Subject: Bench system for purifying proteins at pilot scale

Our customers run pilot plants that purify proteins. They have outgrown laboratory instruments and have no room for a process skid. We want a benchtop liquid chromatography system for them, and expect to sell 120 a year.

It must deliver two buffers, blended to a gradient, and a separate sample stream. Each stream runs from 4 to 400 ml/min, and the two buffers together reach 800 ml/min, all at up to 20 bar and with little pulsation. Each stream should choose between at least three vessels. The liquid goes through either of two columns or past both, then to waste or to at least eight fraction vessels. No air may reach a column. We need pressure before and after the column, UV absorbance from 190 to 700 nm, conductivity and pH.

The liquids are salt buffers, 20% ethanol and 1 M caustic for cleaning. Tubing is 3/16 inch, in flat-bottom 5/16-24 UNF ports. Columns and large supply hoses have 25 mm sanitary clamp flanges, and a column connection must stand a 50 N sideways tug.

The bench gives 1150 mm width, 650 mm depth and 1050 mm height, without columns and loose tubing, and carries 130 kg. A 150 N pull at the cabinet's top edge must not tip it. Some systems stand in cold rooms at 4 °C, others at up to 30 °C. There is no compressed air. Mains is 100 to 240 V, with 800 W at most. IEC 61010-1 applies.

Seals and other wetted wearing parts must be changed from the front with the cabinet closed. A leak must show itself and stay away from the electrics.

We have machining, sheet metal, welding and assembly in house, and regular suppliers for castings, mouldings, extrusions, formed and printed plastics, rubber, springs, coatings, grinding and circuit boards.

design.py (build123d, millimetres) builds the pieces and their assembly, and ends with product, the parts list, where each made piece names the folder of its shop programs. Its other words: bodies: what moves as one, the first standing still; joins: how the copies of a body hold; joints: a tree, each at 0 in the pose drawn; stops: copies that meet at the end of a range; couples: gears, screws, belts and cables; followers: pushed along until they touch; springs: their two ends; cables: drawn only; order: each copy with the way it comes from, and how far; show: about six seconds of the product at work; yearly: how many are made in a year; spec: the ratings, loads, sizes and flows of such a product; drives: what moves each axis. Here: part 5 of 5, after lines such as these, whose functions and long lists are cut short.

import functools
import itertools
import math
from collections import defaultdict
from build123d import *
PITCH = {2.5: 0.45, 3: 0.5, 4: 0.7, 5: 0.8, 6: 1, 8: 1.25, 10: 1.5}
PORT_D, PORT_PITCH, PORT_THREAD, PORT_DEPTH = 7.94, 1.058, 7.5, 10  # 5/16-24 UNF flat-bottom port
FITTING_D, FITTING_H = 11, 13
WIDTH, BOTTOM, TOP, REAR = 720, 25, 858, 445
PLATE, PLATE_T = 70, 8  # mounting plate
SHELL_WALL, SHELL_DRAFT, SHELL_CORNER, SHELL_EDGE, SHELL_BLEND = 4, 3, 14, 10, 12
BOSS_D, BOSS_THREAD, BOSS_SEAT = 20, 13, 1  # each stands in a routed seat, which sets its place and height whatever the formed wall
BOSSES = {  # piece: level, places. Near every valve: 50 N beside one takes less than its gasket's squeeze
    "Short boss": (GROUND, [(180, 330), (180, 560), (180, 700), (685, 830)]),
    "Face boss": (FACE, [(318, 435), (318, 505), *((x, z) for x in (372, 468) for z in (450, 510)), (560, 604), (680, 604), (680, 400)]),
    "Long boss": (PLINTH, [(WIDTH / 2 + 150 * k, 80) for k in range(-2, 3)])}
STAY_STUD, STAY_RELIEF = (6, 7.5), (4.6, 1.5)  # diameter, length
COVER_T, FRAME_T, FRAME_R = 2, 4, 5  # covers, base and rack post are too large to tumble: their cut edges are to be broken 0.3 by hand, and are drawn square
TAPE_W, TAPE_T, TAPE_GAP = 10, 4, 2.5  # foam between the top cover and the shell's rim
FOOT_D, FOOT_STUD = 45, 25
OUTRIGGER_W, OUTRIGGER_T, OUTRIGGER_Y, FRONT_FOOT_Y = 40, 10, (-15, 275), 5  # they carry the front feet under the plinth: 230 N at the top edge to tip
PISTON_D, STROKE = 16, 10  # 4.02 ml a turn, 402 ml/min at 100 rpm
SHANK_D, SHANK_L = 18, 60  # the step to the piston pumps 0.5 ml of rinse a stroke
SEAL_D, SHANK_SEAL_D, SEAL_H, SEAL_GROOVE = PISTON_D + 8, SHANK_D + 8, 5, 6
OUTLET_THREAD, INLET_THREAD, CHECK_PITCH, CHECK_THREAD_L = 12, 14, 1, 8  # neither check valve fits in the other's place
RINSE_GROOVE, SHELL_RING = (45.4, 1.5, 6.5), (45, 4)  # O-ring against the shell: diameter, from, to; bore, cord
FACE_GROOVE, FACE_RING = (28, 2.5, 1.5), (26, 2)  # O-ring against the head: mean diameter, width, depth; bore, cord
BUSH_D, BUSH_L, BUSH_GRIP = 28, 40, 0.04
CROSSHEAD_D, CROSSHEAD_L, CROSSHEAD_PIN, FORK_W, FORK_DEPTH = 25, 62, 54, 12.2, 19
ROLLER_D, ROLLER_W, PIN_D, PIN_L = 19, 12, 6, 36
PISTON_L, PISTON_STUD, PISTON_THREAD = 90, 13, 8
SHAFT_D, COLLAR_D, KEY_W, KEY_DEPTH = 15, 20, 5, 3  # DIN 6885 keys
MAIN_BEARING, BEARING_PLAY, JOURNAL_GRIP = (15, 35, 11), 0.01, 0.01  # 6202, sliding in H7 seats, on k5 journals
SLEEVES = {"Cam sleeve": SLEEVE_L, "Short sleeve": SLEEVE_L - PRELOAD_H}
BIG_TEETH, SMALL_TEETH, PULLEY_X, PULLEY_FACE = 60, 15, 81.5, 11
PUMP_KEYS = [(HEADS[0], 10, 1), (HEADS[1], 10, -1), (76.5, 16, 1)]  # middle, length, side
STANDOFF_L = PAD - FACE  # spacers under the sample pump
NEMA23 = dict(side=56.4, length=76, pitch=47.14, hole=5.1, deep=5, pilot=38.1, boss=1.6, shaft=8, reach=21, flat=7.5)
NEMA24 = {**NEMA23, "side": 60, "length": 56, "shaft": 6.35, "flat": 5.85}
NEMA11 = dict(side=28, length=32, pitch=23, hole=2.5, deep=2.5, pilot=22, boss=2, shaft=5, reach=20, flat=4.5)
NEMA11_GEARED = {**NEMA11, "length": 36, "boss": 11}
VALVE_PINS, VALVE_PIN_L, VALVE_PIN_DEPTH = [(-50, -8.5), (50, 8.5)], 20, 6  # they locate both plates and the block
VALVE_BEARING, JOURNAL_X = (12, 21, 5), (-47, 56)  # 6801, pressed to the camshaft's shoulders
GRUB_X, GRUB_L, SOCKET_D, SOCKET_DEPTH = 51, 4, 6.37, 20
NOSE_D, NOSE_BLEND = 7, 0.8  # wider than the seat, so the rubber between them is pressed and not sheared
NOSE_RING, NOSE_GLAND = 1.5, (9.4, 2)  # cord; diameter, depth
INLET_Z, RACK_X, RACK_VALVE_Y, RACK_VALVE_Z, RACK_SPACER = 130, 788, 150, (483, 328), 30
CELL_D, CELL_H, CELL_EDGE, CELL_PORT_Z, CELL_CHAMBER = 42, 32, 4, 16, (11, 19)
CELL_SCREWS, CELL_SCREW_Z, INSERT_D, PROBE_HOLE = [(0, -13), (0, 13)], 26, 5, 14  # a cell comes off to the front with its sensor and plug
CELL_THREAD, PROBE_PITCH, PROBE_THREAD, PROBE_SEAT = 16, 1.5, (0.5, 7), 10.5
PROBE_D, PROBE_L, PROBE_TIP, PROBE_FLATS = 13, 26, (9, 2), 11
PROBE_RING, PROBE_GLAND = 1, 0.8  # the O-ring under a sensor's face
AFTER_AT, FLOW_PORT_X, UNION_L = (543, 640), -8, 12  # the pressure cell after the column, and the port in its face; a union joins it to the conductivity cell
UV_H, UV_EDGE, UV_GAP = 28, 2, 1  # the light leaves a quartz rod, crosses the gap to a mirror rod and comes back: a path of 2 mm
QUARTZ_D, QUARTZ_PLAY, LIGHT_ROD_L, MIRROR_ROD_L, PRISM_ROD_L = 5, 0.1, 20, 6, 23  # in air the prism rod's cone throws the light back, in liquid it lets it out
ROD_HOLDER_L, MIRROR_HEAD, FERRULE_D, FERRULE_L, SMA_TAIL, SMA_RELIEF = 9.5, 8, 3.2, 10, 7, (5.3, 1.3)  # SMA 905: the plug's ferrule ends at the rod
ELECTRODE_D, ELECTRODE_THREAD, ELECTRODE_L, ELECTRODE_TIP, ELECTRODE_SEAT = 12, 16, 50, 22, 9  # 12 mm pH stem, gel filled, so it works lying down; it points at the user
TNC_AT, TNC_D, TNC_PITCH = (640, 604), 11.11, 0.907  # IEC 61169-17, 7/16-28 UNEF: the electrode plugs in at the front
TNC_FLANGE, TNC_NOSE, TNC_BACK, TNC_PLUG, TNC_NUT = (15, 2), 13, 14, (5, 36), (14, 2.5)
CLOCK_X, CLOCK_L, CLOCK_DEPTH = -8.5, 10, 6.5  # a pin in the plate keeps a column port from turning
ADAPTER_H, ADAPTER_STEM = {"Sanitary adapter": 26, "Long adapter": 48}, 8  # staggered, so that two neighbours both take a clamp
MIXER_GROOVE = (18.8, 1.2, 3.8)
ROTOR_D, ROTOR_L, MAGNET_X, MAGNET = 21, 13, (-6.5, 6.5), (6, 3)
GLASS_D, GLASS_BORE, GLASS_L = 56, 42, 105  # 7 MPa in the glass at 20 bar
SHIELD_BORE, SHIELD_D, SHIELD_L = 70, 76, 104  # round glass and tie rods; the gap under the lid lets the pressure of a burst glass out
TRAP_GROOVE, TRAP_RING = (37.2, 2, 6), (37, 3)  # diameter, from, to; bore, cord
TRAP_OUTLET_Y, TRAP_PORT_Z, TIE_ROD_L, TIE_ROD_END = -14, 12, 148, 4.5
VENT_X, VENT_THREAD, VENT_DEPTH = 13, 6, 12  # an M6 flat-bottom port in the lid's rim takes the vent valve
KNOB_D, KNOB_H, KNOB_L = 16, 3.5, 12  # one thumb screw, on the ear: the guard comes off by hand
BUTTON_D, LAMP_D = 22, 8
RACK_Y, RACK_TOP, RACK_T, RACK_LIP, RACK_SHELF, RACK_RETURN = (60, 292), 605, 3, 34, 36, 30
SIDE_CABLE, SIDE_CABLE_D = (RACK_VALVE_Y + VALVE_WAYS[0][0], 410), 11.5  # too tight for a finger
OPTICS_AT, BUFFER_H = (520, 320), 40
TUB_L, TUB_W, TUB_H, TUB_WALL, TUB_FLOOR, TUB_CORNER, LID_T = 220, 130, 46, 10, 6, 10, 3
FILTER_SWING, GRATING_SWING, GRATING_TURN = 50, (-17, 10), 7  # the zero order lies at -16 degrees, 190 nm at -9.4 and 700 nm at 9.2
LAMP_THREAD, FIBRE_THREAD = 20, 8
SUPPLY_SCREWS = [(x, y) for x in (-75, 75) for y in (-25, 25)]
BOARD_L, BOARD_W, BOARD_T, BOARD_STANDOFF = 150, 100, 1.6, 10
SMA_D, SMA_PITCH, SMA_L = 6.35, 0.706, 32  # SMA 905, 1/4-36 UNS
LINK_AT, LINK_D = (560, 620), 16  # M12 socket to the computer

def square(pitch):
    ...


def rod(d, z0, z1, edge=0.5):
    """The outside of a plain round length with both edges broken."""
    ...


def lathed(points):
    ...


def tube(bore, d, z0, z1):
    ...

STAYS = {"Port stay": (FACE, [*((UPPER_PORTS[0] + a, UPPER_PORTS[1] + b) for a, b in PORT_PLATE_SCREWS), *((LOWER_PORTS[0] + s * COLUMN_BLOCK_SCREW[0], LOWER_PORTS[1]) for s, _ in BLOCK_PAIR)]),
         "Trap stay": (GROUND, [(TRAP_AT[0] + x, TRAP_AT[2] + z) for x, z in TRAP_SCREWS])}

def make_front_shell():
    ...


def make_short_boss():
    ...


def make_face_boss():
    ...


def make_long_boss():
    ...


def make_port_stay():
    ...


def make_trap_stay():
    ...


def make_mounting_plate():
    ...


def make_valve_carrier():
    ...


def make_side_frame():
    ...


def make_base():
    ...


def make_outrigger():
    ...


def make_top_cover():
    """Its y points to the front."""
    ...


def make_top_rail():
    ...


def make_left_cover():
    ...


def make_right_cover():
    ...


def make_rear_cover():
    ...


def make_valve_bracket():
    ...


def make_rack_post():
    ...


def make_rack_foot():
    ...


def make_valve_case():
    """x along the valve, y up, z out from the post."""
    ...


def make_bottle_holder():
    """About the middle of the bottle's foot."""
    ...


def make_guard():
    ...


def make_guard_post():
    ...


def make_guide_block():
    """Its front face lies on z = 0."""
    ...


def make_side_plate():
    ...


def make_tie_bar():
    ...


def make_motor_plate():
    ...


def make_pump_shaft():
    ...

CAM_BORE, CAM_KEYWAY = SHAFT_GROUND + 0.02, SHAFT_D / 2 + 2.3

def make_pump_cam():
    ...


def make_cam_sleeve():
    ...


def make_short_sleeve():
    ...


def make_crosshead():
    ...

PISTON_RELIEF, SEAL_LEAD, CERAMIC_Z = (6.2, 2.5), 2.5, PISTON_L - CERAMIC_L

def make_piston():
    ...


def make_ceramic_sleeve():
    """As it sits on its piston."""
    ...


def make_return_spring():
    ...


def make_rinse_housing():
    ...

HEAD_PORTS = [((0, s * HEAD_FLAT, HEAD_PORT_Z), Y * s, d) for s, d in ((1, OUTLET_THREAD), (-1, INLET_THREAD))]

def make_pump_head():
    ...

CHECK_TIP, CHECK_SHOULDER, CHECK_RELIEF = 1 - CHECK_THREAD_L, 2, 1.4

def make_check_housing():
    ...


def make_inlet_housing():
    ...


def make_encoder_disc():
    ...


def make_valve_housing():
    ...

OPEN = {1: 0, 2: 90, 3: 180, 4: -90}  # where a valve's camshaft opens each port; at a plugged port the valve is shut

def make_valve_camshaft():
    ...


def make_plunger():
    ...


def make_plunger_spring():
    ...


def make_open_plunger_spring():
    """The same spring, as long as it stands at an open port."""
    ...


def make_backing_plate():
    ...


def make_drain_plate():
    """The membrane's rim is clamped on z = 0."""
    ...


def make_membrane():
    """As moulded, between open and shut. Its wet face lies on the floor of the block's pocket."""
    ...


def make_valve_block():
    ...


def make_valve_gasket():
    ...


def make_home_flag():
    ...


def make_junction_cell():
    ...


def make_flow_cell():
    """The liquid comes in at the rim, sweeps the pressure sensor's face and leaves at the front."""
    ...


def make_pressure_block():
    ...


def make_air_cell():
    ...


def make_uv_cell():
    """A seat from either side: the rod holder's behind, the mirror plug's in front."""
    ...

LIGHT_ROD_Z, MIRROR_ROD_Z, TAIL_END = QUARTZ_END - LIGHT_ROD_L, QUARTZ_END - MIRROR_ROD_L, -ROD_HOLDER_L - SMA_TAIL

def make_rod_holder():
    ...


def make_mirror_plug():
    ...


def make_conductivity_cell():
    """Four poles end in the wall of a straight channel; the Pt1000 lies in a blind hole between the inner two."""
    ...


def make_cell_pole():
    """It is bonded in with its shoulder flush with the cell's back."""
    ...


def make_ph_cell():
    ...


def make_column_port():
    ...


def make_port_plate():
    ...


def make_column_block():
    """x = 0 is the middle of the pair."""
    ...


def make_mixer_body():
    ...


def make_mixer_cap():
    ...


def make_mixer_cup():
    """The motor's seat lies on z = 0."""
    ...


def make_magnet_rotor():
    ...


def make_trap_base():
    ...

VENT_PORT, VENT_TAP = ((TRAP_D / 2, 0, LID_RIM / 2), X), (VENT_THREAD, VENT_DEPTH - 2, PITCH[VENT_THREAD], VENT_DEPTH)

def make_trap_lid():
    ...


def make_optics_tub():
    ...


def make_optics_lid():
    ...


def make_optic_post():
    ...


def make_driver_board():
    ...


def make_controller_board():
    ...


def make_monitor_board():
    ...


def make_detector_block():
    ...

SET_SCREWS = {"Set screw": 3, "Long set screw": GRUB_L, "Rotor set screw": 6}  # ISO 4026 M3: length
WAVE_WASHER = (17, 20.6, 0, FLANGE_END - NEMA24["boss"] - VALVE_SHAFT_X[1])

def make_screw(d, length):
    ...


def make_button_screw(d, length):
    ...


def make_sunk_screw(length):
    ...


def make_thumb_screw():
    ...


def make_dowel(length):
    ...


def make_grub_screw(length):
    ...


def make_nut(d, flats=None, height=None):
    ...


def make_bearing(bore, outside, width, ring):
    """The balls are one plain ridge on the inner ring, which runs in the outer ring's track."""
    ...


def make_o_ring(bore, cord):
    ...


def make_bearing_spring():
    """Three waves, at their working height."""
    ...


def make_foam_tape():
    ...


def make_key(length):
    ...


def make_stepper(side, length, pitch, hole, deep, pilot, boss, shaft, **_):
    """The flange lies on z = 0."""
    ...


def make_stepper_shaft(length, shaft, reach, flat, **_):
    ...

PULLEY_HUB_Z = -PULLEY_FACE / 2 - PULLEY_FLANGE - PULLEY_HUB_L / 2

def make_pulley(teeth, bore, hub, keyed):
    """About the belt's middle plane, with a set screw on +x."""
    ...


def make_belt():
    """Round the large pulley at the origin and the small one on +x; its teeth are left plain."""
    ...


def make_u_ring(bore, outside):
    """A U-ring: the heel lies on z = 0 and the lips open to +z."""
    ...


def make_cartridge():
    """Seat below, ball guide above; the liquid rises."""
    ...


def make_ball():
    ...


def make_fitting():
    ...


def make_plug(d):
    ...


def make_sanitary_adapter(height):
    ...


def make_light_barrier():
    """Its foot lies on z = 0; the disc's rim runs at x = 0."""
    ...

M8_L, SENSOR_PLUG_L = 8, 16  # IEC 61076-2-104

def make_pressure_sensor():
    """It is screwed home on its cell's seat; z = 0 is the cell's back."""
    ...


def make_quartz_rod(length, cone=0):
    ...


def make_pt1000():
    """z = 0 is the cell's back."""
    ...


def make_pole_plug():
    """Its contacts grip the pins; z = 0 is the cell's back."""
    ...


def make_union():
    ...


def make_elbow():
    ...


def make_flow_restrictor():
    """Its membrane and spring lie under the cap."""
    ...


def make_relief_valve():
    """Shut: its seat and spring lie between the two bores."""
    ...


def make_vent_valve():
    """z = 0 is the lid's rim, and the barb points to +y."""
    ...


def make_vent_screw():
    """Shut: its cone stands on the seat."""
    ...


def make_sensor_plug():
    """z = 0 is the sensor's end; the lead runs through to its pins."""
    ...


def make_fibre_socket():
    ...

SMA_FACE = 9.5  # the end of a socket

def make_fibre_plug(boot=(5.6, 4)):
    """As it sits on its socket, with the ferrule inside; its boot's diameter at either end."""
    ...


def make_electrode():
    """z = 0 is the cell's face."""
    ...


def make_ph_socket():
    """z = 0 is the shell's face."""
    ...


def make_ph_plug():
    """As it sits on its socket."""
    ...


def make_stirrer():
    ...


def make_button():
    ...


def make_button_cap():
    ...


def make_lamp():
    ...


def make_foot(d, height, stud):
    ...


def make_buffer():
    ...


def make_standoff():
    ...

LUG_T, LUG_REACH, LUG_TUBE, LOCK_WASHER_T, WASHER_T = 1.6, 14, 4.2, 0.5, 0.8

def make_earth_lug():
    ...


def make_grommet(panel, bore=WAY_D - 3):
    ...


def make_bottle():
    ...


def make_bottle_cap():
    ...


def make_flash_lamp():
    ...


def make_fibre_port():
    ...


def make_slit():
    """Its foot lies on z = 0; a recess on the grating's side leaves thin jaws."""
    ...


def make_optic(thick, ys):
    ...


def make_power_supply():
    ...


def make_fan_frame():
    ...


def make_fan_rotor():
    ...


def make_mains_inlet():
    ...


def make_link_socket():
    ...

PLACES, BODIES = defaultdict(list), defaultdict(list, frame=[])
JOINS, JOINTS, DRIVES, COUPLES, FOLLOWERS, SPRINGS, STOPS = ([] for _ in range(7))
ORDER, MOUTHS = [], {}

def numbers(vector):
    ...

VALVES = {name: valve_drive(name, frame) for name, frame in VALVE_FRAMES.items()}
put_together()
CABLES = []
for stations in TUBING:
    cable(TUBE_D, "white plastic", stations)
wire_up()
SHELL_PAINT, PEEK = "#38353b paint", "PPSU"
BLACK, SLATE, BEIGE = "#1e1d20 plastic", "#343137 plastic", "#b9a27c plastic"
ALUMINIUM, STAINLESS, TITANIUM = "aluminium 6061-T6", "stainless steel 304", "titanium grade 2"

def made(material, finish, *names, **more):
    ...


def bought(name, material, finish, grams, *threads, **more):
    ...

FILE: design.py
def thread(male, d, pitch, start, end):
    """Between two points, or two heights on z."""
    start, end = ([0, 0, v] if isinstance(v, (int, float)) else list(v) for v in (start, end))
    return {"male": male, "d": d, "pitch": pitch, "from": start, "to": end}


def flange_threads(motor):
    return [thread(False, motor["hole"], PITCH[motor["hole"]], (x, y, 0), (x, y, -motor["deep"])) for x, y in square(motor["pitch"])]


PROBE_SCREW, SMA_NUT = thread(True, CELL_THREAD, PROBE_PITCH, *PROBE_THREAD), thread(False, SMA_D, SMA_PITCH, 4, SMA_FACE)
M8_SOCKET = thread(True, 8, 1, -PROBE_L, M8_L - PROBE_L)
PORT_SCREW = thread(True, PORT_D, PORT_PITCH, 1, 1 - PORT_THREAD)
PUMP_MOTOR, VALVE_MOTOR = "hybrid stepper motor 56 x 76 with socket, 8 mm D shaft, 1.9 N m, 2.8 A", "hybrid stepper motor 60 x 56 with socket, 6.35 mm D shaft, 1.65 N m, 2.8 A"
GEARED_MOTOR = "hybrid stepper motor 28 mm with strain wave gearbox 100:1, no backlash, output index sensor, 5 mm D shaft, 1.4 N m, 0.7 A"
SMALL_MOTOR, FAN = "hybrid stepper motor 28 x 32 with socket, 5 mm D shaft, 0.06 N m, 0.7 A", "axial fan with brushless motor 120 x 120 x 25, 24 V 4 W, 135 m3/h"
ROLLER, CHECK = "needle track roller NATR6, 6 x 19 x 12", "check valve cartridge 8 x 10.5, ruby ball on sapphire seat, 40 bar"
VENT_VALVE = "bleed valve M6, flat-bottom, with needle screw and barb for 3/16 inch tubing, 35 bar"
BUTTON, FLASK = "sealed panel push button 22 mm, momentary, 24 V 5 A", "laboratory bottle 250 ml with two-port cap"
STANDARDS = {"Screw": "ISO4762", "Button screw": "ISO7380", "Sunk screw": "ISO10642", "Nut": "ISO4032", "Washer": "ISO7089"}
PIECES = {
    **made("ABS", SHELL_PAINT, "Front shell"), **made("ABS", BLACK, *BOSSES), **made("ABS", "#c2a67a plastic", "Guard"), **made("acetal (POM)", SLATE, "Drain plate"),
    **made("steel DC01", SHELL_PAINT, "Top cover", "Top rail", "Left cover", "Right cover", "Rear cover"), **made("steel DC01", "#4a4846 paint", "Rack post"), **made("mild steel S235", "#4a4846 paint", "Rack foot", "Outrigger"),
    **made(STAINLESS, "stainless steel", "Base", "Side frame", "Valve bracket", "Valve carrier", "Motor plate", "Encoder disc", "Home flag", "Backing plate", "Port plate", *STAYS),
    **made(ALUMINIUM, "aluminium", "Mounting plate", "Guide block", "Side plate", "Tie bar", "Mixer cup", "Magnet rotor"),
    **made(ALUMINIUM, "black anodised aluminium", "Valve housing", "Optics tub", "Optics lid", "Optic post", "Detector block", "Guard post"),
    **made("ABS", "#3d3a3d plastic", "Valve case"), **made("PA12", BLACK, "Bottle holder"),
    **made("steel C45", "ground steel", "Pump shaft"), **made(STAINLESS, "ground steel", "Crosshead"), **made("free-cutting steel 11SMnPb30", "steel", *SLEEVES),
    **made("case-hardening steel 16MnCr5", "ground steel", "Pump cam", "Valve camshaft"), **made("stainless steel 420", "ground steel", "Plunger"),
    **made(STAINLESS, "stainless steel", "Return spring", "Plunger spring", "Open plunger spring"),
    **made("rubber EPDM", "black rubber", "Membrane"), **made("foam", "black rubber", "Valve gasket"),
    **made(TITANIUM, "titanium", "Piston", "Air cell", "UV cell", "Rod holder", "Mirror plug", "Cell pole"), **made("stainless steel 316", "stainless steel", "Column port"),
    **made(PEEK, "#a8977a plastic", "Pump head", "Check housing", "Inlet housing"), **made(PEEK, "#cfcbd0 plastic", "Column block"), **made(PEEK, SLATE, "Valve block"),
    **made(PEEK, BLACK, "Rinse housing", "Junction cell", "Flow cell", "Pressure block", "Conductivity cell", "pH cell", "Mixer body", "Mixer cap", "Trap base", "Trap lid"),
    **made("FR4", "green", "Driver board", "Controller board", "Monitor board"),
    **{name: {"bought": f"{STANDARDS[kind]} {size}", "finish": "stainless steel"} for name in PLACES for kind, _, size in [name.rpartition(" ")] if kind in STANDARDS},
    "Tie rod": {"bought": f"ROD M4x{TIE_ROD_L}", "finish": "stainless steel"}, "Roller pin": {"bought": "ISO2338 6x36"}, "Magnet": {"bought": "MAGNET 6x3"},
    **{name: {"bought": f"ISO4026 M3x{length}", "finish": "stainless steel"} for name, length in SET_SCREWS.items()},  # fitted with thread locker
    **{name: {"bought": f"ISO2338 3x{length}", "finish": "stainless steel"} for name, length in (("Long pin", VALVE_PIN_L), ("Short pin", CLOCK_L))}, "Shell insert": {"bought": "INSERT M4x4"},
    **{f"{name} bearing {ring}": {"bought": f"BEARING {size}"} for name, size in (("Main", 6202), ("Valve", 6801)) for ring in ("inner", "outer")},
    **{f"{name} O-ring": {"bought": f"ORING {size}", "material": "rubber EPDM"} for name, size in (("Shell", "45x4"), ("Face", "26x2"), ("Mixer", "18.8x2"), ("Trap", "37x3"), ("Sensor", "11x1"), ("Plunger", "7x1.5"))},
    "Pump motor": bought(PUMP_MOTOR, "laminated steel", "black paint", 1015), "Pump motor shaft": bought(PUMP_MOTOR, "stainless steel 303", "ground steel", 35),
    "Valve motor": bought(VALVE_MOTOR, "laminated steel", "black paint", 780), "Valve motor shaft": bought(VALVE_MOTOR, "stainless steel 303", "ground steel", 20),
    "Small motor": bought(SMALL_MOTOR, "laminated steel", "black paint", 103, *flange_threads(NEMA11)), "Small motor shaft": bought(SMALL_MOTOR, "stainless steel 303", "ground steel", 7),
    "Geared motor": bought(GEARED_MOTOR, "laminated steel", "black paint", 150, *flange_threads(NEMA11_GEARED)), "Geared motor shaft": bought(GEARED_MOTOR, "stainless steel 303", "ground steel", 8),
    "Wave washer": bought("wave washer for a 21 mm bearing, 17 x 20.6, 2.2 high when free, 20 N at 1.4", "spring steel", "steel", 0.2),
    "Bearing spring": bought("wave spring washer for bearing 6202, 34.6 x 29 x 0.4, 60 N", "spring steel", "steel", 0.9, flexible=True),
    "Ceramic sleeve": bought("ceramic plunger sleeve 16 x 10 x 28, ground and polished", "zirconia ceramic", "white plastic", 20),
    "Foam tape": bought(f"self-adhesive closed-cell EPDM foam tape {TAPE_W} x {TAPE_T}", "foam", "black rubber", 4),
    "Motor pulley": bought("timing pulley HTD 5M, 15 teeth, 9 mm belt, bore 8", "aluminium 6061", "aluminium", 15, thread(False, 3, 0.5, (4, 0, PULLEY_HUB_Z), (8.5, 0, PULLEY_HUB_Z))),
    "Cam pulley": bought("timing pulley HTD 5M, 60 teeth, 9 mm belt, bore 15, keyway", "aluminium 6061", "aluminium", 245, thread(False, 3, 0.5, (CAM_KEYWAY, 0, PULLEY_HUB_Z), (18, 0, PULLEY_HUB_Z))),
    "Belt": bought("timing belt round-tooth 5 mm, 9 wide, endless, 400 long, 80 teeth", "rubber", "black rubber", 12, flexible=True),
    "Guide bush": bought("wrapped composite bush 25 x 28 x 40", "steel strip with bronze and PTFE lining", "tin-plated steel", 39),
    "Roller race": bought(ROLLER, "bearing steel 100Cr6", "ground steel", 7), "Cam roller": bought(ROLLER, "bearing steel 100Cr6", "ground steel", 14),
    "Cam key": bought("parallel key DIN6885 A 5 x 5 x 10", "steel C45", "steel", 1.8), "Pulley key": bought("parallel key DIN6885 A 5 x 5 x 16, steel C45", "steel C45", "steel", 2.9),
    "Piston seal": bought("spring-loaded U-ring 16 x 24 x 5, polyethylene, 40 bar", "HDPE", "white plastic", 1),
    "Shank seal": bought("spring-loaded U-ring 18 x 26 x 5, polyethylene, 40 bar", "HDPE", "white plastic", 1),
    "Check cartridge": bought(CHECK, "PEEK", BEIGE, 0.5), "Check ball": bought(CHECK, "ruby", "#b0182c plastic", 0.2),
    "Light barrier": bought("slotted optical sensor 5 V, 3 mm gap", "PC", "black plastic", 2),
    **{name: bought(f"aluminium round spacer M6 x {name[7:]}, plain, outside 12", "aluminium", "aluminium", round(0.22 * int(name[7:]), 1)) for name in PLACES if name.startswith("Spacer")},
    "Check fitting": bought("flangeless tubing nut 5/16-24 with ferrule and inlet check valve, for 3/16 inch tubing", "PEEK", BLACK, 1.8, PORT_SCREW),
    "Thumb screw": bought("low knurled thumb screw M4 x 12, head 16", "PA6", "#c2a67a plastic", 1, thread(True, 4, PITCH[4], 0, -KNOB_L)),
    "Fitting": bought("flangeless tubing nut 5/16-24 with ferrule, for 3/16 inch tubing", "PEEK", BLACK, 1.6, PORT_SCREW),
    "White plug": bought("stop plug 5/16-24, large head", "PP", "white plastic", 2.3, PORT_SCREW), "Black plug": bought("stop plug 5/16-24", "PEEK", BLACK, 2, PORT_SCREW),
    **{name: bought(f"adapter 5/16-24 to 25 mm sanitary clamp ferrule, {height} high", "PEEK", "#8c7a62 plastic", 4 + height / 20, PORT_SCREW) for name, height in ADAPTER_H.items()},
    "Column adapter": bought("adapter 5/16-24 to 25 mm sanitary clamp ferrule, 26 high, stainless", "stainless steel 316", "stainless steel", 26, PORT_SCREW),
    "Elbow": bought("swivel elbow 5/16-24 with nut and ferrule, for 3/16 inch tubing", "PEEK", "white plastic", 3, PORT_SCREW),
    "Union": bought("swivel union 5/16-24, male at both ends", "PEEK", BLACK, 2.4, PORT_SCREW, thread(True, PORT_D, PORT_PITCH, UNION_L - 1, UNION_L - 1 + PORT_THREAD)),
    "Flow restrictor": bought("back-pressure regulator 2 bar, 800 ml/min, swivel inlet 5/16-24, outlet for 3/16 inch tubing", "PTFE", "white plastic", 65, PORT_SCREW),
    **{name: bought(f"relief valve {bar} bar, 1250 ml/min, inlet 5/16-24, outlet for 3/16 inch tubing", "PEEK", finish, 6, PORT_SCREW) for name, bar, finish in (("Stream relief", 23, BLACK), ("Monitor relief", 12, "white plastic"))},
    "Vent valve": bought(VENT_VALVE, "PEEK", BLACK, 1.2, thread(True, VENT_THREAD, PITCH[VENT_THREAD], 0.5, 0.7 - VENT_TAP[1])), "Vent screw": bought(VENT_VALVE, "PEEK", BLACK, 0.7),
    "Pressure sensor": bought("flush pressure sensor M16x1.5, 0 to 40 bar, 5 V, 0.5 to 4.5 V out", "stainless steel 316", "stainless steel", 30, PROBE_SCREW, M8_SOCKET),
    "Light rod": bought("fused silica rod 5 x 20, both ends polished", "glass", "clear", 0.9), "Mirror rod": bought("fused silica rod 5 x 6, polished, UV mirror on its back", "glass", "clear", 0.3),
    "Prism rod": bought("fused silica rod 5 x 23, polished, with a 90 degree cone", "glass", "clear", 0.9),
    "Air detector": bought("infrared LED and phototransistor in an SMA 905 plug, 5 V, on its lead", "stainless steel 303", "black plastic", 6, SMA_NUT),
    "Twin fibre plug": bought("SMA 905 plug of a two-leg fibre bundle, with boot", "stainless steel 303", "stainless steel", 5, SMA_NUT),
    "Pt1000": bought("Pt1000 sensor in a 5 mm sleeve, pins 3.5 apart", "ceramic", "white plastic", 0.6),
    "Pole plug": bought("six-way socket, 3.5 pitch, for 1 mm pins, on its lead", "PA6", "green plastic", 4),
    "Sensor plug": bought("keyed M8 plug, moulded on its lead", "TPU", "black plastic", 4, thread(False, 8, 1, 0, 2 - M8_L)),
    "Fibre socket": bought("SMA 905 fibre receptacle", "stainless steel 303", "stainless steel", 3, thread(True, SMA_D, SMA_PITCH, 0, -4), thread(True, SMA_D, SMA_PITCH, 9.5, 2.5)),
    "Fibre plug": bought("SMA 905 fibre plug with boot", "stainless steel 303", "stainless steel", 4, SMA_NUT),
    "pH electrode": bought("gel pH electrode, 12 mm stem, with M16x1 gland and sealing ferrule, 20 bar", "PEEK", "dark grey plastic", 35, thread(True, ELECTRODE_THREAD, 1, 1, -6)),
    "pH socket": bought("sealed TNC bulkhead socket, isolated, on its coaxial lead", "brass", "nickel", 12, thread(True, TNC_D, TNC_PITCH, 0, -TNC_BACK), thread(True, TNC_D, TNC_PITCH, TNC_NOSE, TNC_FLANGE[1])),
    "pH plug": bought("TNC plug with boot, on the electrode's lead", "brass", "black plastic", 14, thread(False, TNC_D, TNC_PITCH, TNC_PLUG[0], TNC_NOSE)),
    "Socket nut": bought("panel nut 7/16-28", "brass", "nickel", 1.5, thread(False, TNC_D, TNC_PITCH, 0, TNC_NUT[1])),
    "Stirrer": bought("PTFE-coated cross-head stirrer magnet 21 x 19", "PTFE", "white plastic", 8),
    "Trap glass": bought("precision-bore borosilicate sight glass tube 56 x 7 x 105, ends ground and bevelled", "glass", "clear", 245),
    "Trap shield": bought(f"clear polycarbonate tube {SHIELD_D} x {SHIELD_BORE}, cut to {SHIELD_L}", "PC", "clear", 86),

    "Button": bought(BUTTON, "stainless steel 304", "dark grey paint", 40, thread(True, BUTTON_D, 1, 0, -18)), "Button nut": bought(BUTTON, "brass", "nickel", 4, thread(False, BUTTON_D, 1, 0, 3)),
    "Green cap": bought(BUTTON, "PC", "#1d3326 plastic", 2), "Amber cap": bought(BUTTON, "PC", "#d08a1e plastic", 2),
    **{f"{colour} lamp": bought(f"panel indicator lamp 8 mm, LED, 24 V DC, {colour.lower()}", "brass", finish, 4.5, thread(True, LAMP_D, 0.75, 0, -18)) for colour, finish in (("Green", "#8a9a8c plastic"), ("Amber", "#a88a58 plastic"))},
    "Lamp nut": bought("panel nut M8x0.75", "brass", "nickel", 0.6, thread(False, LAMP_D, 0.75, 0, 2)),
    "Foot": bought("rubber foot 45 x 25 with stud M10 x 25, 75 kg", "steel and rubber", "black plastic", 75, thread(True, 10, 1.5, 0, FOOT_STUD)),
    "Front foot": bought("rubber foot 40 x 15 with stud M10 x 10, 75 kg", "steel and rubber", "black plastic", 40, thread(True, 10, 1.5, 0, OUTRIGGER_T)),
    "Rubber buffer": bought("anti-vibration mount 15 x 40, M4 male and female", "steel and rubber", "black plastic", 14, thread(False, 4, 0.7, 0, 10), thread(True, 4, 0.7, BUFFER_H, BUFFER_H + 10)),
    "Lock washer": bought("serrated lock washer DIN6798 A 4.3", "stainless steel 304", "stainless steel", 0.1), "Earth lug": bought("bare ring terminal 2.5 mm2, M4", "copper, tinned", "tin", 1.2),
    "Standoff": bought("brass board pillar M3 x 10, with a 6 mm stud", "brass", "brass", 2, thread(True, 3, 0.5, 0, -6), thread(False, 3, 0.5, BOARD_STANDOFF, 3)),
    **{f"{name} grommet": bought(f"rubber grommet for a 22 mm hole, {t} mm panel", "rubber", "black rubber", 2) for name, t in (("Plate", PLATE_T), ("Post", RACK_T), ("Cover", COVER_T))},
    "Bottle": bought(FLASK, "glass", "clear", 190), "Bottle cap": bought(FLASK, "PP", "#e8781c plastic", 18),
    "Flash lamp": bought("xenon flash lamp module 24 V 10 W with condenser", "aluminium", "aluminium", 260, thread(True, LAMP_THREAD, 1.5, 0, -TUB_WALL)),
    "Fibre port": bought("fibre-optic beam splitter, M8 ferrule", "stainless steel 304", "stainless steel", 20, thread(True, FIBRE_THREAD, 1.25, 0, -TUB_WALL)),
    "Slit": bought("mounted optical slit 0.5 x 8, on a foot with two screw holes", "aluminium", "black anodised aluminium", 7),
    "Grating": bought("concave holographic grating 24 x 16, 1200 lines a mm, 190 to 700 nm", "glass", "chrome", 6), "Blocking filter": bought("long-pass filter glass 360 nm, 40 x 16 x 2", "glass", "clear", 3),
    "Power supply": bought("enclosed power supply 24 V 600 W, 25 A, 225 x 124 x 41", "aluminium", "aluminium", 980, *(thread(False, 4, 0.7, (x, y, 0), (x, y, 5)) for x, y in SUPPLY_SCREWS)),
    "Fan frame": bought(FAN, "pbt, glass-filled", "black plastic", 102), "Fan rotor": bought(FAN, "pbt, glass-filled", "dark grey plastic", 70),
    "Mains inlet": bought("filtered mains entry module C14 with switch and fuse, 250 V 10 A", "pa6", "black plastic", 30),
    "Link socket": bought("M12 bus socket for a panel, 5 poles", "brass", "nickel", 22, thread(True, LINK_D, 1.5, 0, -16)),
    "Link nut": bought("panel nut M16x1.5", "brass", "nickel", 3, thread(False, LINK_D, 1.5, 0, 3))}
PIECES["Piston"]["threads"] = [thread(True, PISTON_THREAD, PITCH[PISTON_THREAD], -PISTON_STUD, -PISTON_RELIEF[1])]
PIECES["Crosshead"]["threads"] = [thread(False, PISTON_THREAD, PITCH[PISTON_THREAD], 0, PISTON_STUD + 2)]
for piece, (level, _) in STAYS.items():
    PIECES[piece]["threads"] = [thread(True, STAY_STUD[0], PITCH[STAY_STUD[0]], -STAY_STUD[1], -STAY_RELIEF[1]), thread(False, 5, PITCH[5], PLATE - level, PLATE - level - BOSS_THREAD)]
PIECES["Mounting plate"]["threads"] = [thread(False, STAY_STUD[0], PITCH[STAY_STUD[0]], (x, z, PLATE_T), (x, z, 0)) for _, places in STAYS.values() for x, z in places]
PIECES["Mirror plug"]["threads"], PIECES["Rod holder"]["threads"] = [PROBE_SCREW], [PROBE_SCREW, thread(True, SMA_D, SMA_PITCH, TAIL_END, -ROD_HOLDER_L - SMA_RELIEF[1])]
SEAT_THREAD = thread(False, CELL_THREAD, PROBE_PITCH, 0, PROBE_THREAD[1] + 1)
PIECES["Air cell"]["threads"], PIECES["UV cell"]["threads"] = [SEAT_THREAD], [SEAT_THREAD, thread(False, CELL_THREAD, PROBE_PITCH, UV_H, UV_H - PROBE_THREAD[1] - 1)]
for housing, (*_, size) in zip(("Check housing", "Inlet housing"), HEAD_PORTS):
    PIECES[housing]["threads"] = [thread(True, size, CHECK_PITCH, CHECK_TIP, 0)]
PIECES["Pump head"]["threads"] = [thread(False, size, CHECK_PITCH, mouth, Vector(mouth) - normal * CHECK_THREAD_L) for mouth, normal, size in HEAD_PORTS]


def inside(mouth):
    """A point in the bore behind a fitting."""
    point, way = MOUTHS[mouth]
    return numbers(point - way * (FITTING_H + PORT_THREAD + 1))


def copies(piece, shape):
    return [place * shape for place in PLACES[piece]]


if __name__ == "__main__":
    assembly = Compound(children=[
        *copies("Valve housing", make_valve_housing()),  # Valve housing
        *copies("Long pin", make_dowel(VALVE_PIN_L)),  # Long pin
        *copies("Valve camshaft", make_valve_camshaft()),  # Valve camshaft
        *copies("Valve bearing inner", make_bearing(*VALVE_BEARING, "inner")),  # Valve bearing inner
        *copies("Valve bearing outer", make_bearing(*VALVE_BEARING, "outer")),  # Valve bearing outer
        *copies("Wave washer", tube(*WAVE_WASHER)),  # Wave washer
        *copies("Valve motor", make_stepper(**NEMA24)),  # Valve motor
        *copies("Valve motor shaft", make_stepper_shaft(**NEMA24)),  # Valve motor shaft
        *copies("Screw M5x12", make_screw(5, 12)),  # Screw M5x12
        *copies("Long set screw", make_grub_screw(GRUB_L)),  # Long set screw
        *copies("Home flag", make_home_flag()),  # Home flag
        *copies("Lock washer", tube(4.3, 8, 0, LOCK_WASHER_T)),  # Lock washer
        *copies("Button screw M4x8", make_button_screw(4, 8)),  # Button screw M4x8
        *copies("Light barrier", make_light_barrier()),  # Light barrier
        *copies("Screw M3x8", make_screw(3, 8)),  # Screw M3x8
        *copies("Base", make_base()),  # Base
        *copies("Power supply", make_power_supply()),  # Power supply
        *copies("Optics tub", make_optics_tub()),  # Optics tub
        *copies("Slit", make_slit()),  # Slit
        *copies("Small motor", make_stepper(**NEMA11)),  # Small motor
        *copies("Small motor shaft", make_stepper_shaft(**NEMA11)),  # Small motor shaft
        *copies("Geared motor", make_stepper(**NEMA11_GEARED)),  # Geared motor
        *copies("Geared motor shaft", make_stepper_shaft(**NEMA11_GEARED)),  # Geared motor shaft
        *copies("Screw M2.5x8", make_screw(2.5, 8)),  # Screw M2.5x8
        *copies("Optic post", make_optic_post()),  # Optic post
        *copies("Blocking filter", make_optic(2, (-34, 6))),  # Blocking filter
        *copies("Grating", make_optic(6, (-12, 12))),  # Grating
        *copies("Flash lamp", make_flash_lamp()),  # Flash lamp
        *copies("Fibre port", make_fibre_port()),  # Fibre port
        *copies("Optics lid", make_optics_lid()),  # Optics lid
        *copies("Screw M4x12", make_screw(4, 12)),  # Screw M4x12
        *copies("Rubber buffer", make_buffer()),  # Rubber buffer
        *copies("Screw M4x8", make_screw(4, 8)),  # Screw M4x8
        *copies("Screw M4x20", make_screw(4, 20)),  # Screw M4x20
        *copies("Screw M4x25", make_screw(4, 25)),  # Screw M4x25
        *copies("Nut M4", make_nut(4)),  # Nut M4
        *copies("Earth lug", make_earth_lug()),  # Earth lug
        *copies("Side frame", make_side_frame()),  # Side frame
        *copies("Outrigger", make_outrigger()),  # Outrigger
        *copies("Screw M10x30", make_screw(10, 30)),  # Screw M10x30
        *copies("Front foot", make_foot(OUTRIGGER_W, BOTTOM - OUTRIGGER_T, OUTRIGGER_T)),  # Front foot
        *copies("Foot", make_foot(FOOT_D, BOTTOM, FOOT_STUD)),  # Foot
        *copies("Nut M10", make_nut(10)),  # Nut M10
        *copies("Mounting plate", make_mounting_plate()),  # Mounting plate
        *copies("Plate grommet", make_grommet(PLATE_T)),  # Plate grommet
        *copies("Port stay", make_port_stay()),  # Port stay
        *copies("Trap stay", make_trap_stay()),  # Trap stay
        *copies("Valve carrier", make_valve_carrier()),  # Valve carrier
        *copies("Screw M6x25", make_screw(6, 25)),  # Screw M6x25
        *copies("Guide block", make_guide_block()),  # Guide block
        *copies("Guide bush", tube(CROSSHEAD_D, BUSH_D + BUSH_GRIP, 0, BUSH_L)),  # Guide bush
        *copies("Return spring", make_return_spring()),  # Return spring
        *copies("Crosshead", make_crosshead()),  # Crosshead
        *copies("Piston", make_piston()),  # Piston
        *copies("Ceramic sleeve", make_ceramic_sleeve()),  # Ceramic sleeve
        *copies("Roller race", tube(PIN_D, 12, -ROLLER_W / 2, ROLLER_W / 2)),  # Roller race
        *copies("Cam roller", tube(12.1, ROLLER_D, 0.5 - ROLLER_W / 2, ROLLER_W / 2 - 0.5)),  # Cam roller
        *copies("Roller pin", lathed([(0, 0), *rod(PIN_D, 0, PIN_L, 0.6), (0, PIN_L)])),  # Roller pin
        *copies("Pump shaft", make_pump_shaft()),  # Pump shaft
        *copies("Cam key", make_key(PUMP_KEYS[0][1])),  # Cam key
        *copies("Pump cam", make_pump_cam()),  # Pump cam
        *copies("Cam sleeve", make_cam_sleeve()),  # Cam sleeve
        *copies("Short sleeve", make_short_sleeve()),  # Short sleeve
        *copies("Bearing spring", make_bearing_spring()),  # Bearing spring
        *copies("Main bearing inner", make_bearing(*MAIN_BEARING, "inner")),  # Main bearing inner
        *copies("Main bearing outer", make_bearing(*MAIN_BEARING, "outer")),  # Main bearing outer
        *copies("Side plate", make_side_plate()),  # Side plate
        *copies("Tie bar", make_tie_bar()),  # Tie bar
        *copies("Screw M5x25", make_screw(5, 25)),  # Screw M5x25
        *copies("Motor plate", make_motor_plate()),  # Motor plate
        *copies("Pump motor", make_stepper(**NEMA23)),  # Pump motor
        *copies("Pump motor shaft", make_stepper_shaft(**NEMA23)),  # Pump motor shaft
        *copies("Screw M5x10", make_screw(5, 10)),  # Screw M5x10
        *copies("Motor pulley", make_pulley(SMALL_TEETH, NEMA23["shaft"], 17, False)),  # Motor pulley
        *copies("Set screw", make_grub_screw(SET_SCREWS["Set screw"])),  # Set screw
        *copies("Screw M5x16", make_screw(5, 16)),  # Screw M5x16
        *copies("Pulley key", make_key(PUMP_KEYS[2][1])),  # Pulley key
        *copies("Cam pulley", make_pulley(BIG_TEETH, SHAFT_D, 36, True)),  # Cam pulley
        *copies("Belt", make_belt()),  # Belt
        *copies("Encoder disc", make_encoder_disc()),  # Encoder disc
        *copies("Screw M6x20", make_screw(6, 20)),  # Screw M6x20
        *copies("Spacer 40", tube(6.4, 12, 0, STANDOFF_L)),  # Spacer 40
        *copies("Screw M6x60", make_screw(6, 60)),  # Screw M6x60
        *copies("Valve bracket", make_valve_bracket()),  # Valve bracket
        *copies("Screw M6x16", make_screw(6, 16)),  # Screw M6x16
        *copies("Front shell", make_front_shell()),  # Front shell
        *copies("Short boss", make_short_boss()),  # Short boss
        *copies("Face boss", make_face_boss()),  # Face boss
        *copies("Long boss", make_long_boss()),  # Long boss
        *copies("Shell insert", tube(4, INSERT_D, -SHELL_WALL, 0)),  # Shell insert
        *copies("Short pin", make_dowel(CLOCK_L)),  # Short pin
        *copies("Button", make_button()),  # Button
        *copies("Green cap", make_button_cap()),  # Green cap
        *copies("Button nut", make_nut(BUTTON_D, 25, 3)),  # Button nut
        *copies("Green lamp", make_lamp()),  # Green lamp
        *copies("Lamp nut", make_nut(LAMP_D, 10, 2)),  # Lamp nut
        *copies("Amber cap", make_button_cap()),  # Amber cap
        *copies("Amber lamp", make_lamp()),  # Amber lamp
        *copies("Junction cell", make_junction_cell()),  # Junction cell
        *copies("Sensor O-ring", make_o_ring(CELL_CHAMBER[0], PROBE_RING)),  # Sensor O-ring
        *copies("Sensor plug", make_sensor_plug()),  # Sensor plug
        *copies("Screw M4x30", make_screw(4, 30)),  # Screw M4x30
        *copies("Fitting", make_fitting()),  # Fitting
        *copies("Black plug", make_plug(FITTING_D)),  # Black plug
        *copies("Flow cell", make_flow_cell()),  # Flow cell
        *copies("Pressure block", make_pressure_block()),  # Pressure block
        *copies("Pressure sensor", make_pressure_sensor()),  # Pressure sensor
        *copies("Air cell", make_air_cell()),  # Air cell
        *copies("Rod holder", make_rod_holder()),  # Rod holder
        *copies("Prism rod", make_quartz_rod(PRISM_ROD_L, QUARTZ_D / 2)),  # Prism rod
        *copies("Air detector", make_fibre_plug((10, 10))),  # Air detector
        *copies("UV cell", make_uv_cell()),  # UV cell
        *copies("Light rod", make_quartz_rod(LIGHT_ROD_L)),  # Light rod
        *copies("Twin fibre plug", make_fibre_plug((7, 6))),  # Twin fibre plug
        *copies("Mirror plug", make_mirror_plug()),  # Mirror plug
        *copies("Mirror rod", make_quartz_rod(MIRROR_ROD_L)),  # Mirror rod
        *copies("Flow restrictor", make_flow_restrictor()),  # Flow restrictor
        *copies("Stream relief", make_relief_valve()),  # Stream relief
        *copies("Monitor relief", make_relief_valve()),  # Monitor relief
        *copies("Conductivity cell", make_conductivity_cell()),  # Conductivity cell
        *copies("Cell pole", make_cell_pole()),  # Cell pole
        *copies("Pt1000", make_pt1000()),  # Pt1000
        *copies("Pole plug", make_pole_plug()),  # Pole plug
        *copies("Union", make_union()),  # Union
        *copies("pH cell", make_ph_cell()),  # pH cell
        *copies("pH socket", make_ph_socket()),  # pH socket
        *copies("Socket nut", make_nut(TNC_D, *TNC_NUT)),  # Socket nut
        *copies("pH plug", make_ph_plug()),  # pH plug
        *copies("pH electrode", make_electrode()),  # pH electrode
        *copies("Port plate", make_port_plate()),  # Port plate
        *copies("Column port", make_column_port()),  # Column port
        *copies("Column block", make_column_block()),  # Column block
        *copies("Elbow", make_elbow()),  # Elbow
        *copies("Column adapter", make_sanitary_adapter(ADAPTER_H["Sanitary adapter"])),  # Column adapter
        *copies("Mixer cup", make_mixer_cup()),  # Mixer cup
        *copies("Magnet rotor", make_magnet_rotor()),  # Magnet rotor
        *copies("Rotor set screw", make_grub_screw(SET_SCREWS["Rotor set screw"])),  # Rotor set screw
        *copies("Sunk screw M3x12", make_sunk_screw(12)),  # Sunk screw M3x12
        *copies("Magnet", lathed([(0, 0), *rod(MAGNET[0], 0, MAGNET[1], 0.2), (0, MAGNET[1])])),  # Magnet
        *copies("Mixer body", make_mixer_body()),  # Mixer body
        *copies("Stirrer", make_stirrer()),  # Stirrer
        *copies("Mixer cap", make_mixer_cap()),  # Mixer cap
        *copies("Mixer O-ring", make_o_ring(MIXER_GROOVE[0], 2)),  # Mixer O-ring
        *copies("Screw M4x60", make_screw(4, 60)),  # Screw M4x60
        *copies("Trap base", make_trap_base()),  # Trap base
        *copies("Trap O-ring", make_o_ring(*TRAP_RING)),  # Trap O-ring
        *copies("Trap glass", tube(GLASS_BORE, GLASS_D, 0, GLASS_L)),  # Trap glass
        *copies("Trap shield", tube(SHIELD_BORE, SHIELD_D, 0, SHIELD_L)),  # Trap shield
        *copies("Trap lid", make_trap_lid()),  # Trap lid
        *copies("Vent valve", make_vent_valve()),  # Vent valve
        *copies("Vent screw", make_vent_screw()),  # Vent screw
        *copies("Tie rod", lathed([(0, -TIE_ROD_L), *rod(4, -TIE_ROD_L, 0), (0, 0)])),  # Tie rod
        *copies("Washer M4", tube(4.3, 9, 0, WASHER_T)),  # Washer M4
        *copies("Screw M5x20", make_screw(5, 20)),  # Screw M5x20
        *copies("Screw M5x65", make_screw(5, 65)),  # Screw M5x65
        *copies("Rinse housing", make_rinse_housing()),  # Rinse housing
        *copies("Shank seal", make_u_ring(SHANK_D, SHANK_SEAL_D)),  # Shank seal
        *copies("Shell O-ring", make_o_ring(*SHELL_RING)),  # Shell O-ring
        *copies("Face O-ring", make_o_ring(*FACE_RING)),  # Face O-ring
        *copies("Check fitting", make_fitting()),  # Check fitting
        *copies("Pump head", make_pump_head()),  # Pump head
        *copies("Piston seal", make_u_ring(PISTON_D, SEAL_D)),  # Piston seal
        *copies("Check cartridge", make_cartridge()),  # Check cartridge
        *copies("Check ball", make_ball()),  # Check ball
        *copies("Check housing", make_check_housing()),  # Check housing
        *copies("Inlet housing", make_inlet_housing()),  # Inlet housing
        *copies("Screw M4x65", make_screw(4, 65)),  # Screw M4x65
        *copies("Valve gasket", make_valve_gasket()),  # Valve gasket
        *copies("Plunger", make_plunger()),  # Plunger
        *copies("Plunger spring", make_plunger_spring()),  # Plunger spring
        *copies("Open plunger spring", make_open_plunger_spring()),  # Open plunger spring
        *copies("Backing plate", make_backing_plate()),  # Backing plate
        *copies("Drain plate", make_drain_plate()),  # Drain plate
        *copies("Plunger O-ring", make_o_ring(NOSE_D, NOSE_RING)),  # Plunger O-ring
        *copies("Sunk screw M3x16", make_sunk_screw(16)),  # Sunk screw M3x16
        *copies("Membrane", make_membrane()),  # Membrane
        *copies("Valve block", make_valve_block()),  # Valve block
        *copies("Screw M4x40", make_screw(4, 40)),  # Screw M4x40
        *copies("Screw M4x35", make_screw(4, 35)),  # Screw M4x35
        *copies("Sanitary adapter", make_sanitary_adapter(ADAPTER_H["Sanitary adapter"])),  # Sanitary adapter
        *copies("Long adapter", make_sanitary_adapter(ADAPTER_H["Long adapter"])),  # Long adapter
        *copies("White plug", make_plug(15)),  # White plug
        *copies("Guard", make_guard()),  # Guard
        *copies("Guard post", make_guard_post()),  # Guard post
        *copies("Thumb screw", make_thumb_screw()),  # Thumb screw
        *copies("Standoff", make_standoff()),  # Standoff
        *copies("Driver board", make_driver_board()),  # Driver board
        *copies("Screw M3x6", make_screw(3, 6)),  # Screw M3x6
        *copies("Controller board", make_controller_board()),  # Controller board
        *copies("Monitor board", make_monitor_board()),  # Monitor board
        *copies("Detector block", make_detector_block()),  # Detector block
        *copies("Fibre socket", make_fibre_socket()),  # Fibre socket
        *copies("Fibre plug", make_fibre_plug()),  # Fibre plug
        *copies("Left cover", make_left_cover()),  # Left cover
        *copies("Right cover", make_right_cover()),  # Right cover
        *copies("Cover grommet", make_grommet(COVER_T, SIDE_CABLE_D)),  # Cover grommet
        *copies("Rack foot", make_rack_foot()),  # Rack foot
        *copies("Rack post", make_rack_post()),  # Rack post
        *copies("Spacer 30", tube(6.4, 12, 0, RACK_SPACER)),  # Spacer 30
        *copies("Screw M6x45", make_screw(6, 45)),  # Screw M6x45
        *copies("Screw M6x10", make_screw(6, 10)),  # Screw M6x10
        *copies("Post grommet", make_grommet(RACK_T)),  # Post grommet
        *copies("Screw M6x55", make_screw(6, 55)),  # Screw M6x55
        *copies("Valve case", make_valve_case()),  # Valve case
        *copies("Screw M4x10", make_screw(4, 10)),  # Screw M4x10
        *copies("Rear cover", make_rear_cover()),  # Rear cover
        *copies("Fan frame", make_fan_frame()),  # Fan frame
        *copies("Fan rotor", make_fan_rotor()),  # Fan rotor
        *copies("Mains inlet", make_mains_inlet()),  # Mains inlet
        *copies("Sunk screw M3x10", make_sunk_screw(10)),  # Sunk screw M3x10
        *copies("Nut M3", make_nut(3)),  # Nut M3
        *copies("Link socket", make_link_socket()),  # Link socket
        *copies("Link nut", make_nut(LINK_D, 19, 3)),  # Link nut
        *copies("Top cover", make_top_cover()),  # Top cover
        *copies("Top rail", make_top_rail()),  # Top rail
        *copies("Foam tape", make_foam_tape()),  # Foam tape
        *copies("Bottle holder", make_bottle_holder()),  # Bottle holder
        *copies("Bottle", make_bottle()),  # Bottle
        *copies("Bottle cap", make_bottle_cap()),  # Bottle cap
    ])

product = {
    "name": "Pilot-scale chromatography system", "yearly": 120, "pieces": PIECES,
    "bodies": BODIES, "joins": JOINS, "joints": JOINTS, "drives": DRIVES, "couples": COUPLES, "followers": FOLLOWERS, "stops": STOPS,
    "springs": SPRINGS, "cables": CABLES, "order": ORDER,
    "show": [
        {"move": {"run button": -3}, "seconds": 0.2},
        {"move": {"run button": 0, "inlet A": OPEN[2], "trap valve": OPEN[4], "sample valve": OPEN[4], "column inlet": OPEN[2], "column outlet": OPEN[2],
                  "wall outlet": OPEN[2], "UV filter": -FILTER_SWING, "UV grating": 9}, "seconds": 0.8},
        {"move": {"sample pump": 720, "fan": 720}, "seconds": 1.6, "steady": True},
        {"move": {"sample inlet": OPEN[2], "sample valve": OPEN[1], "wall outlet": OPEN[1], "lower outlet": OPEN[2], "UV filter": 0, "UV grating": -6}, "seconds": 0.8},
        {"move": {"pump A": 720, "pump B": 360, "mixer": 1440, "stirrer": 1440, "fan": 1800}, "seconds": 2, "steady": True},
        {"move": {"pump A": 900, "inlet B": OPEN[2], "upper outlet": OPEN[2], "mixer": 1800, "stirrer": 1800, "fan": 2160}, "seconds": 0.6, "steady": True}],
    "spec": {"grams": 114000, "volts": 230, "watts": 800,
             "loads": [{"in": f"{piece}-1", "bar": 20} for piece in ("Pump head", "Valve block", "Flow cell", "Mixer body", "Trap glass")],
             "flows": [{"of": "water", "bar": 20, "in": inside(start), "out": inside(end), "bore": 2.5, **more} for start, end, more in (
                 ("column inlet 1", "column inlet far", {"open": {"column inlet": OPEN[1]}}),
                 *((*ends, {}) for ends in (("system lower", "system top"), ("system left", "system top"), ("mixer in", "mixer out"), ("trap in", "trap out"), ("UV a", "UV b"), ("pH a", "pH b"),
                                              ("air b", "air a"), ("before a", "before b"), ("conductivity a", "after b"))))]}}
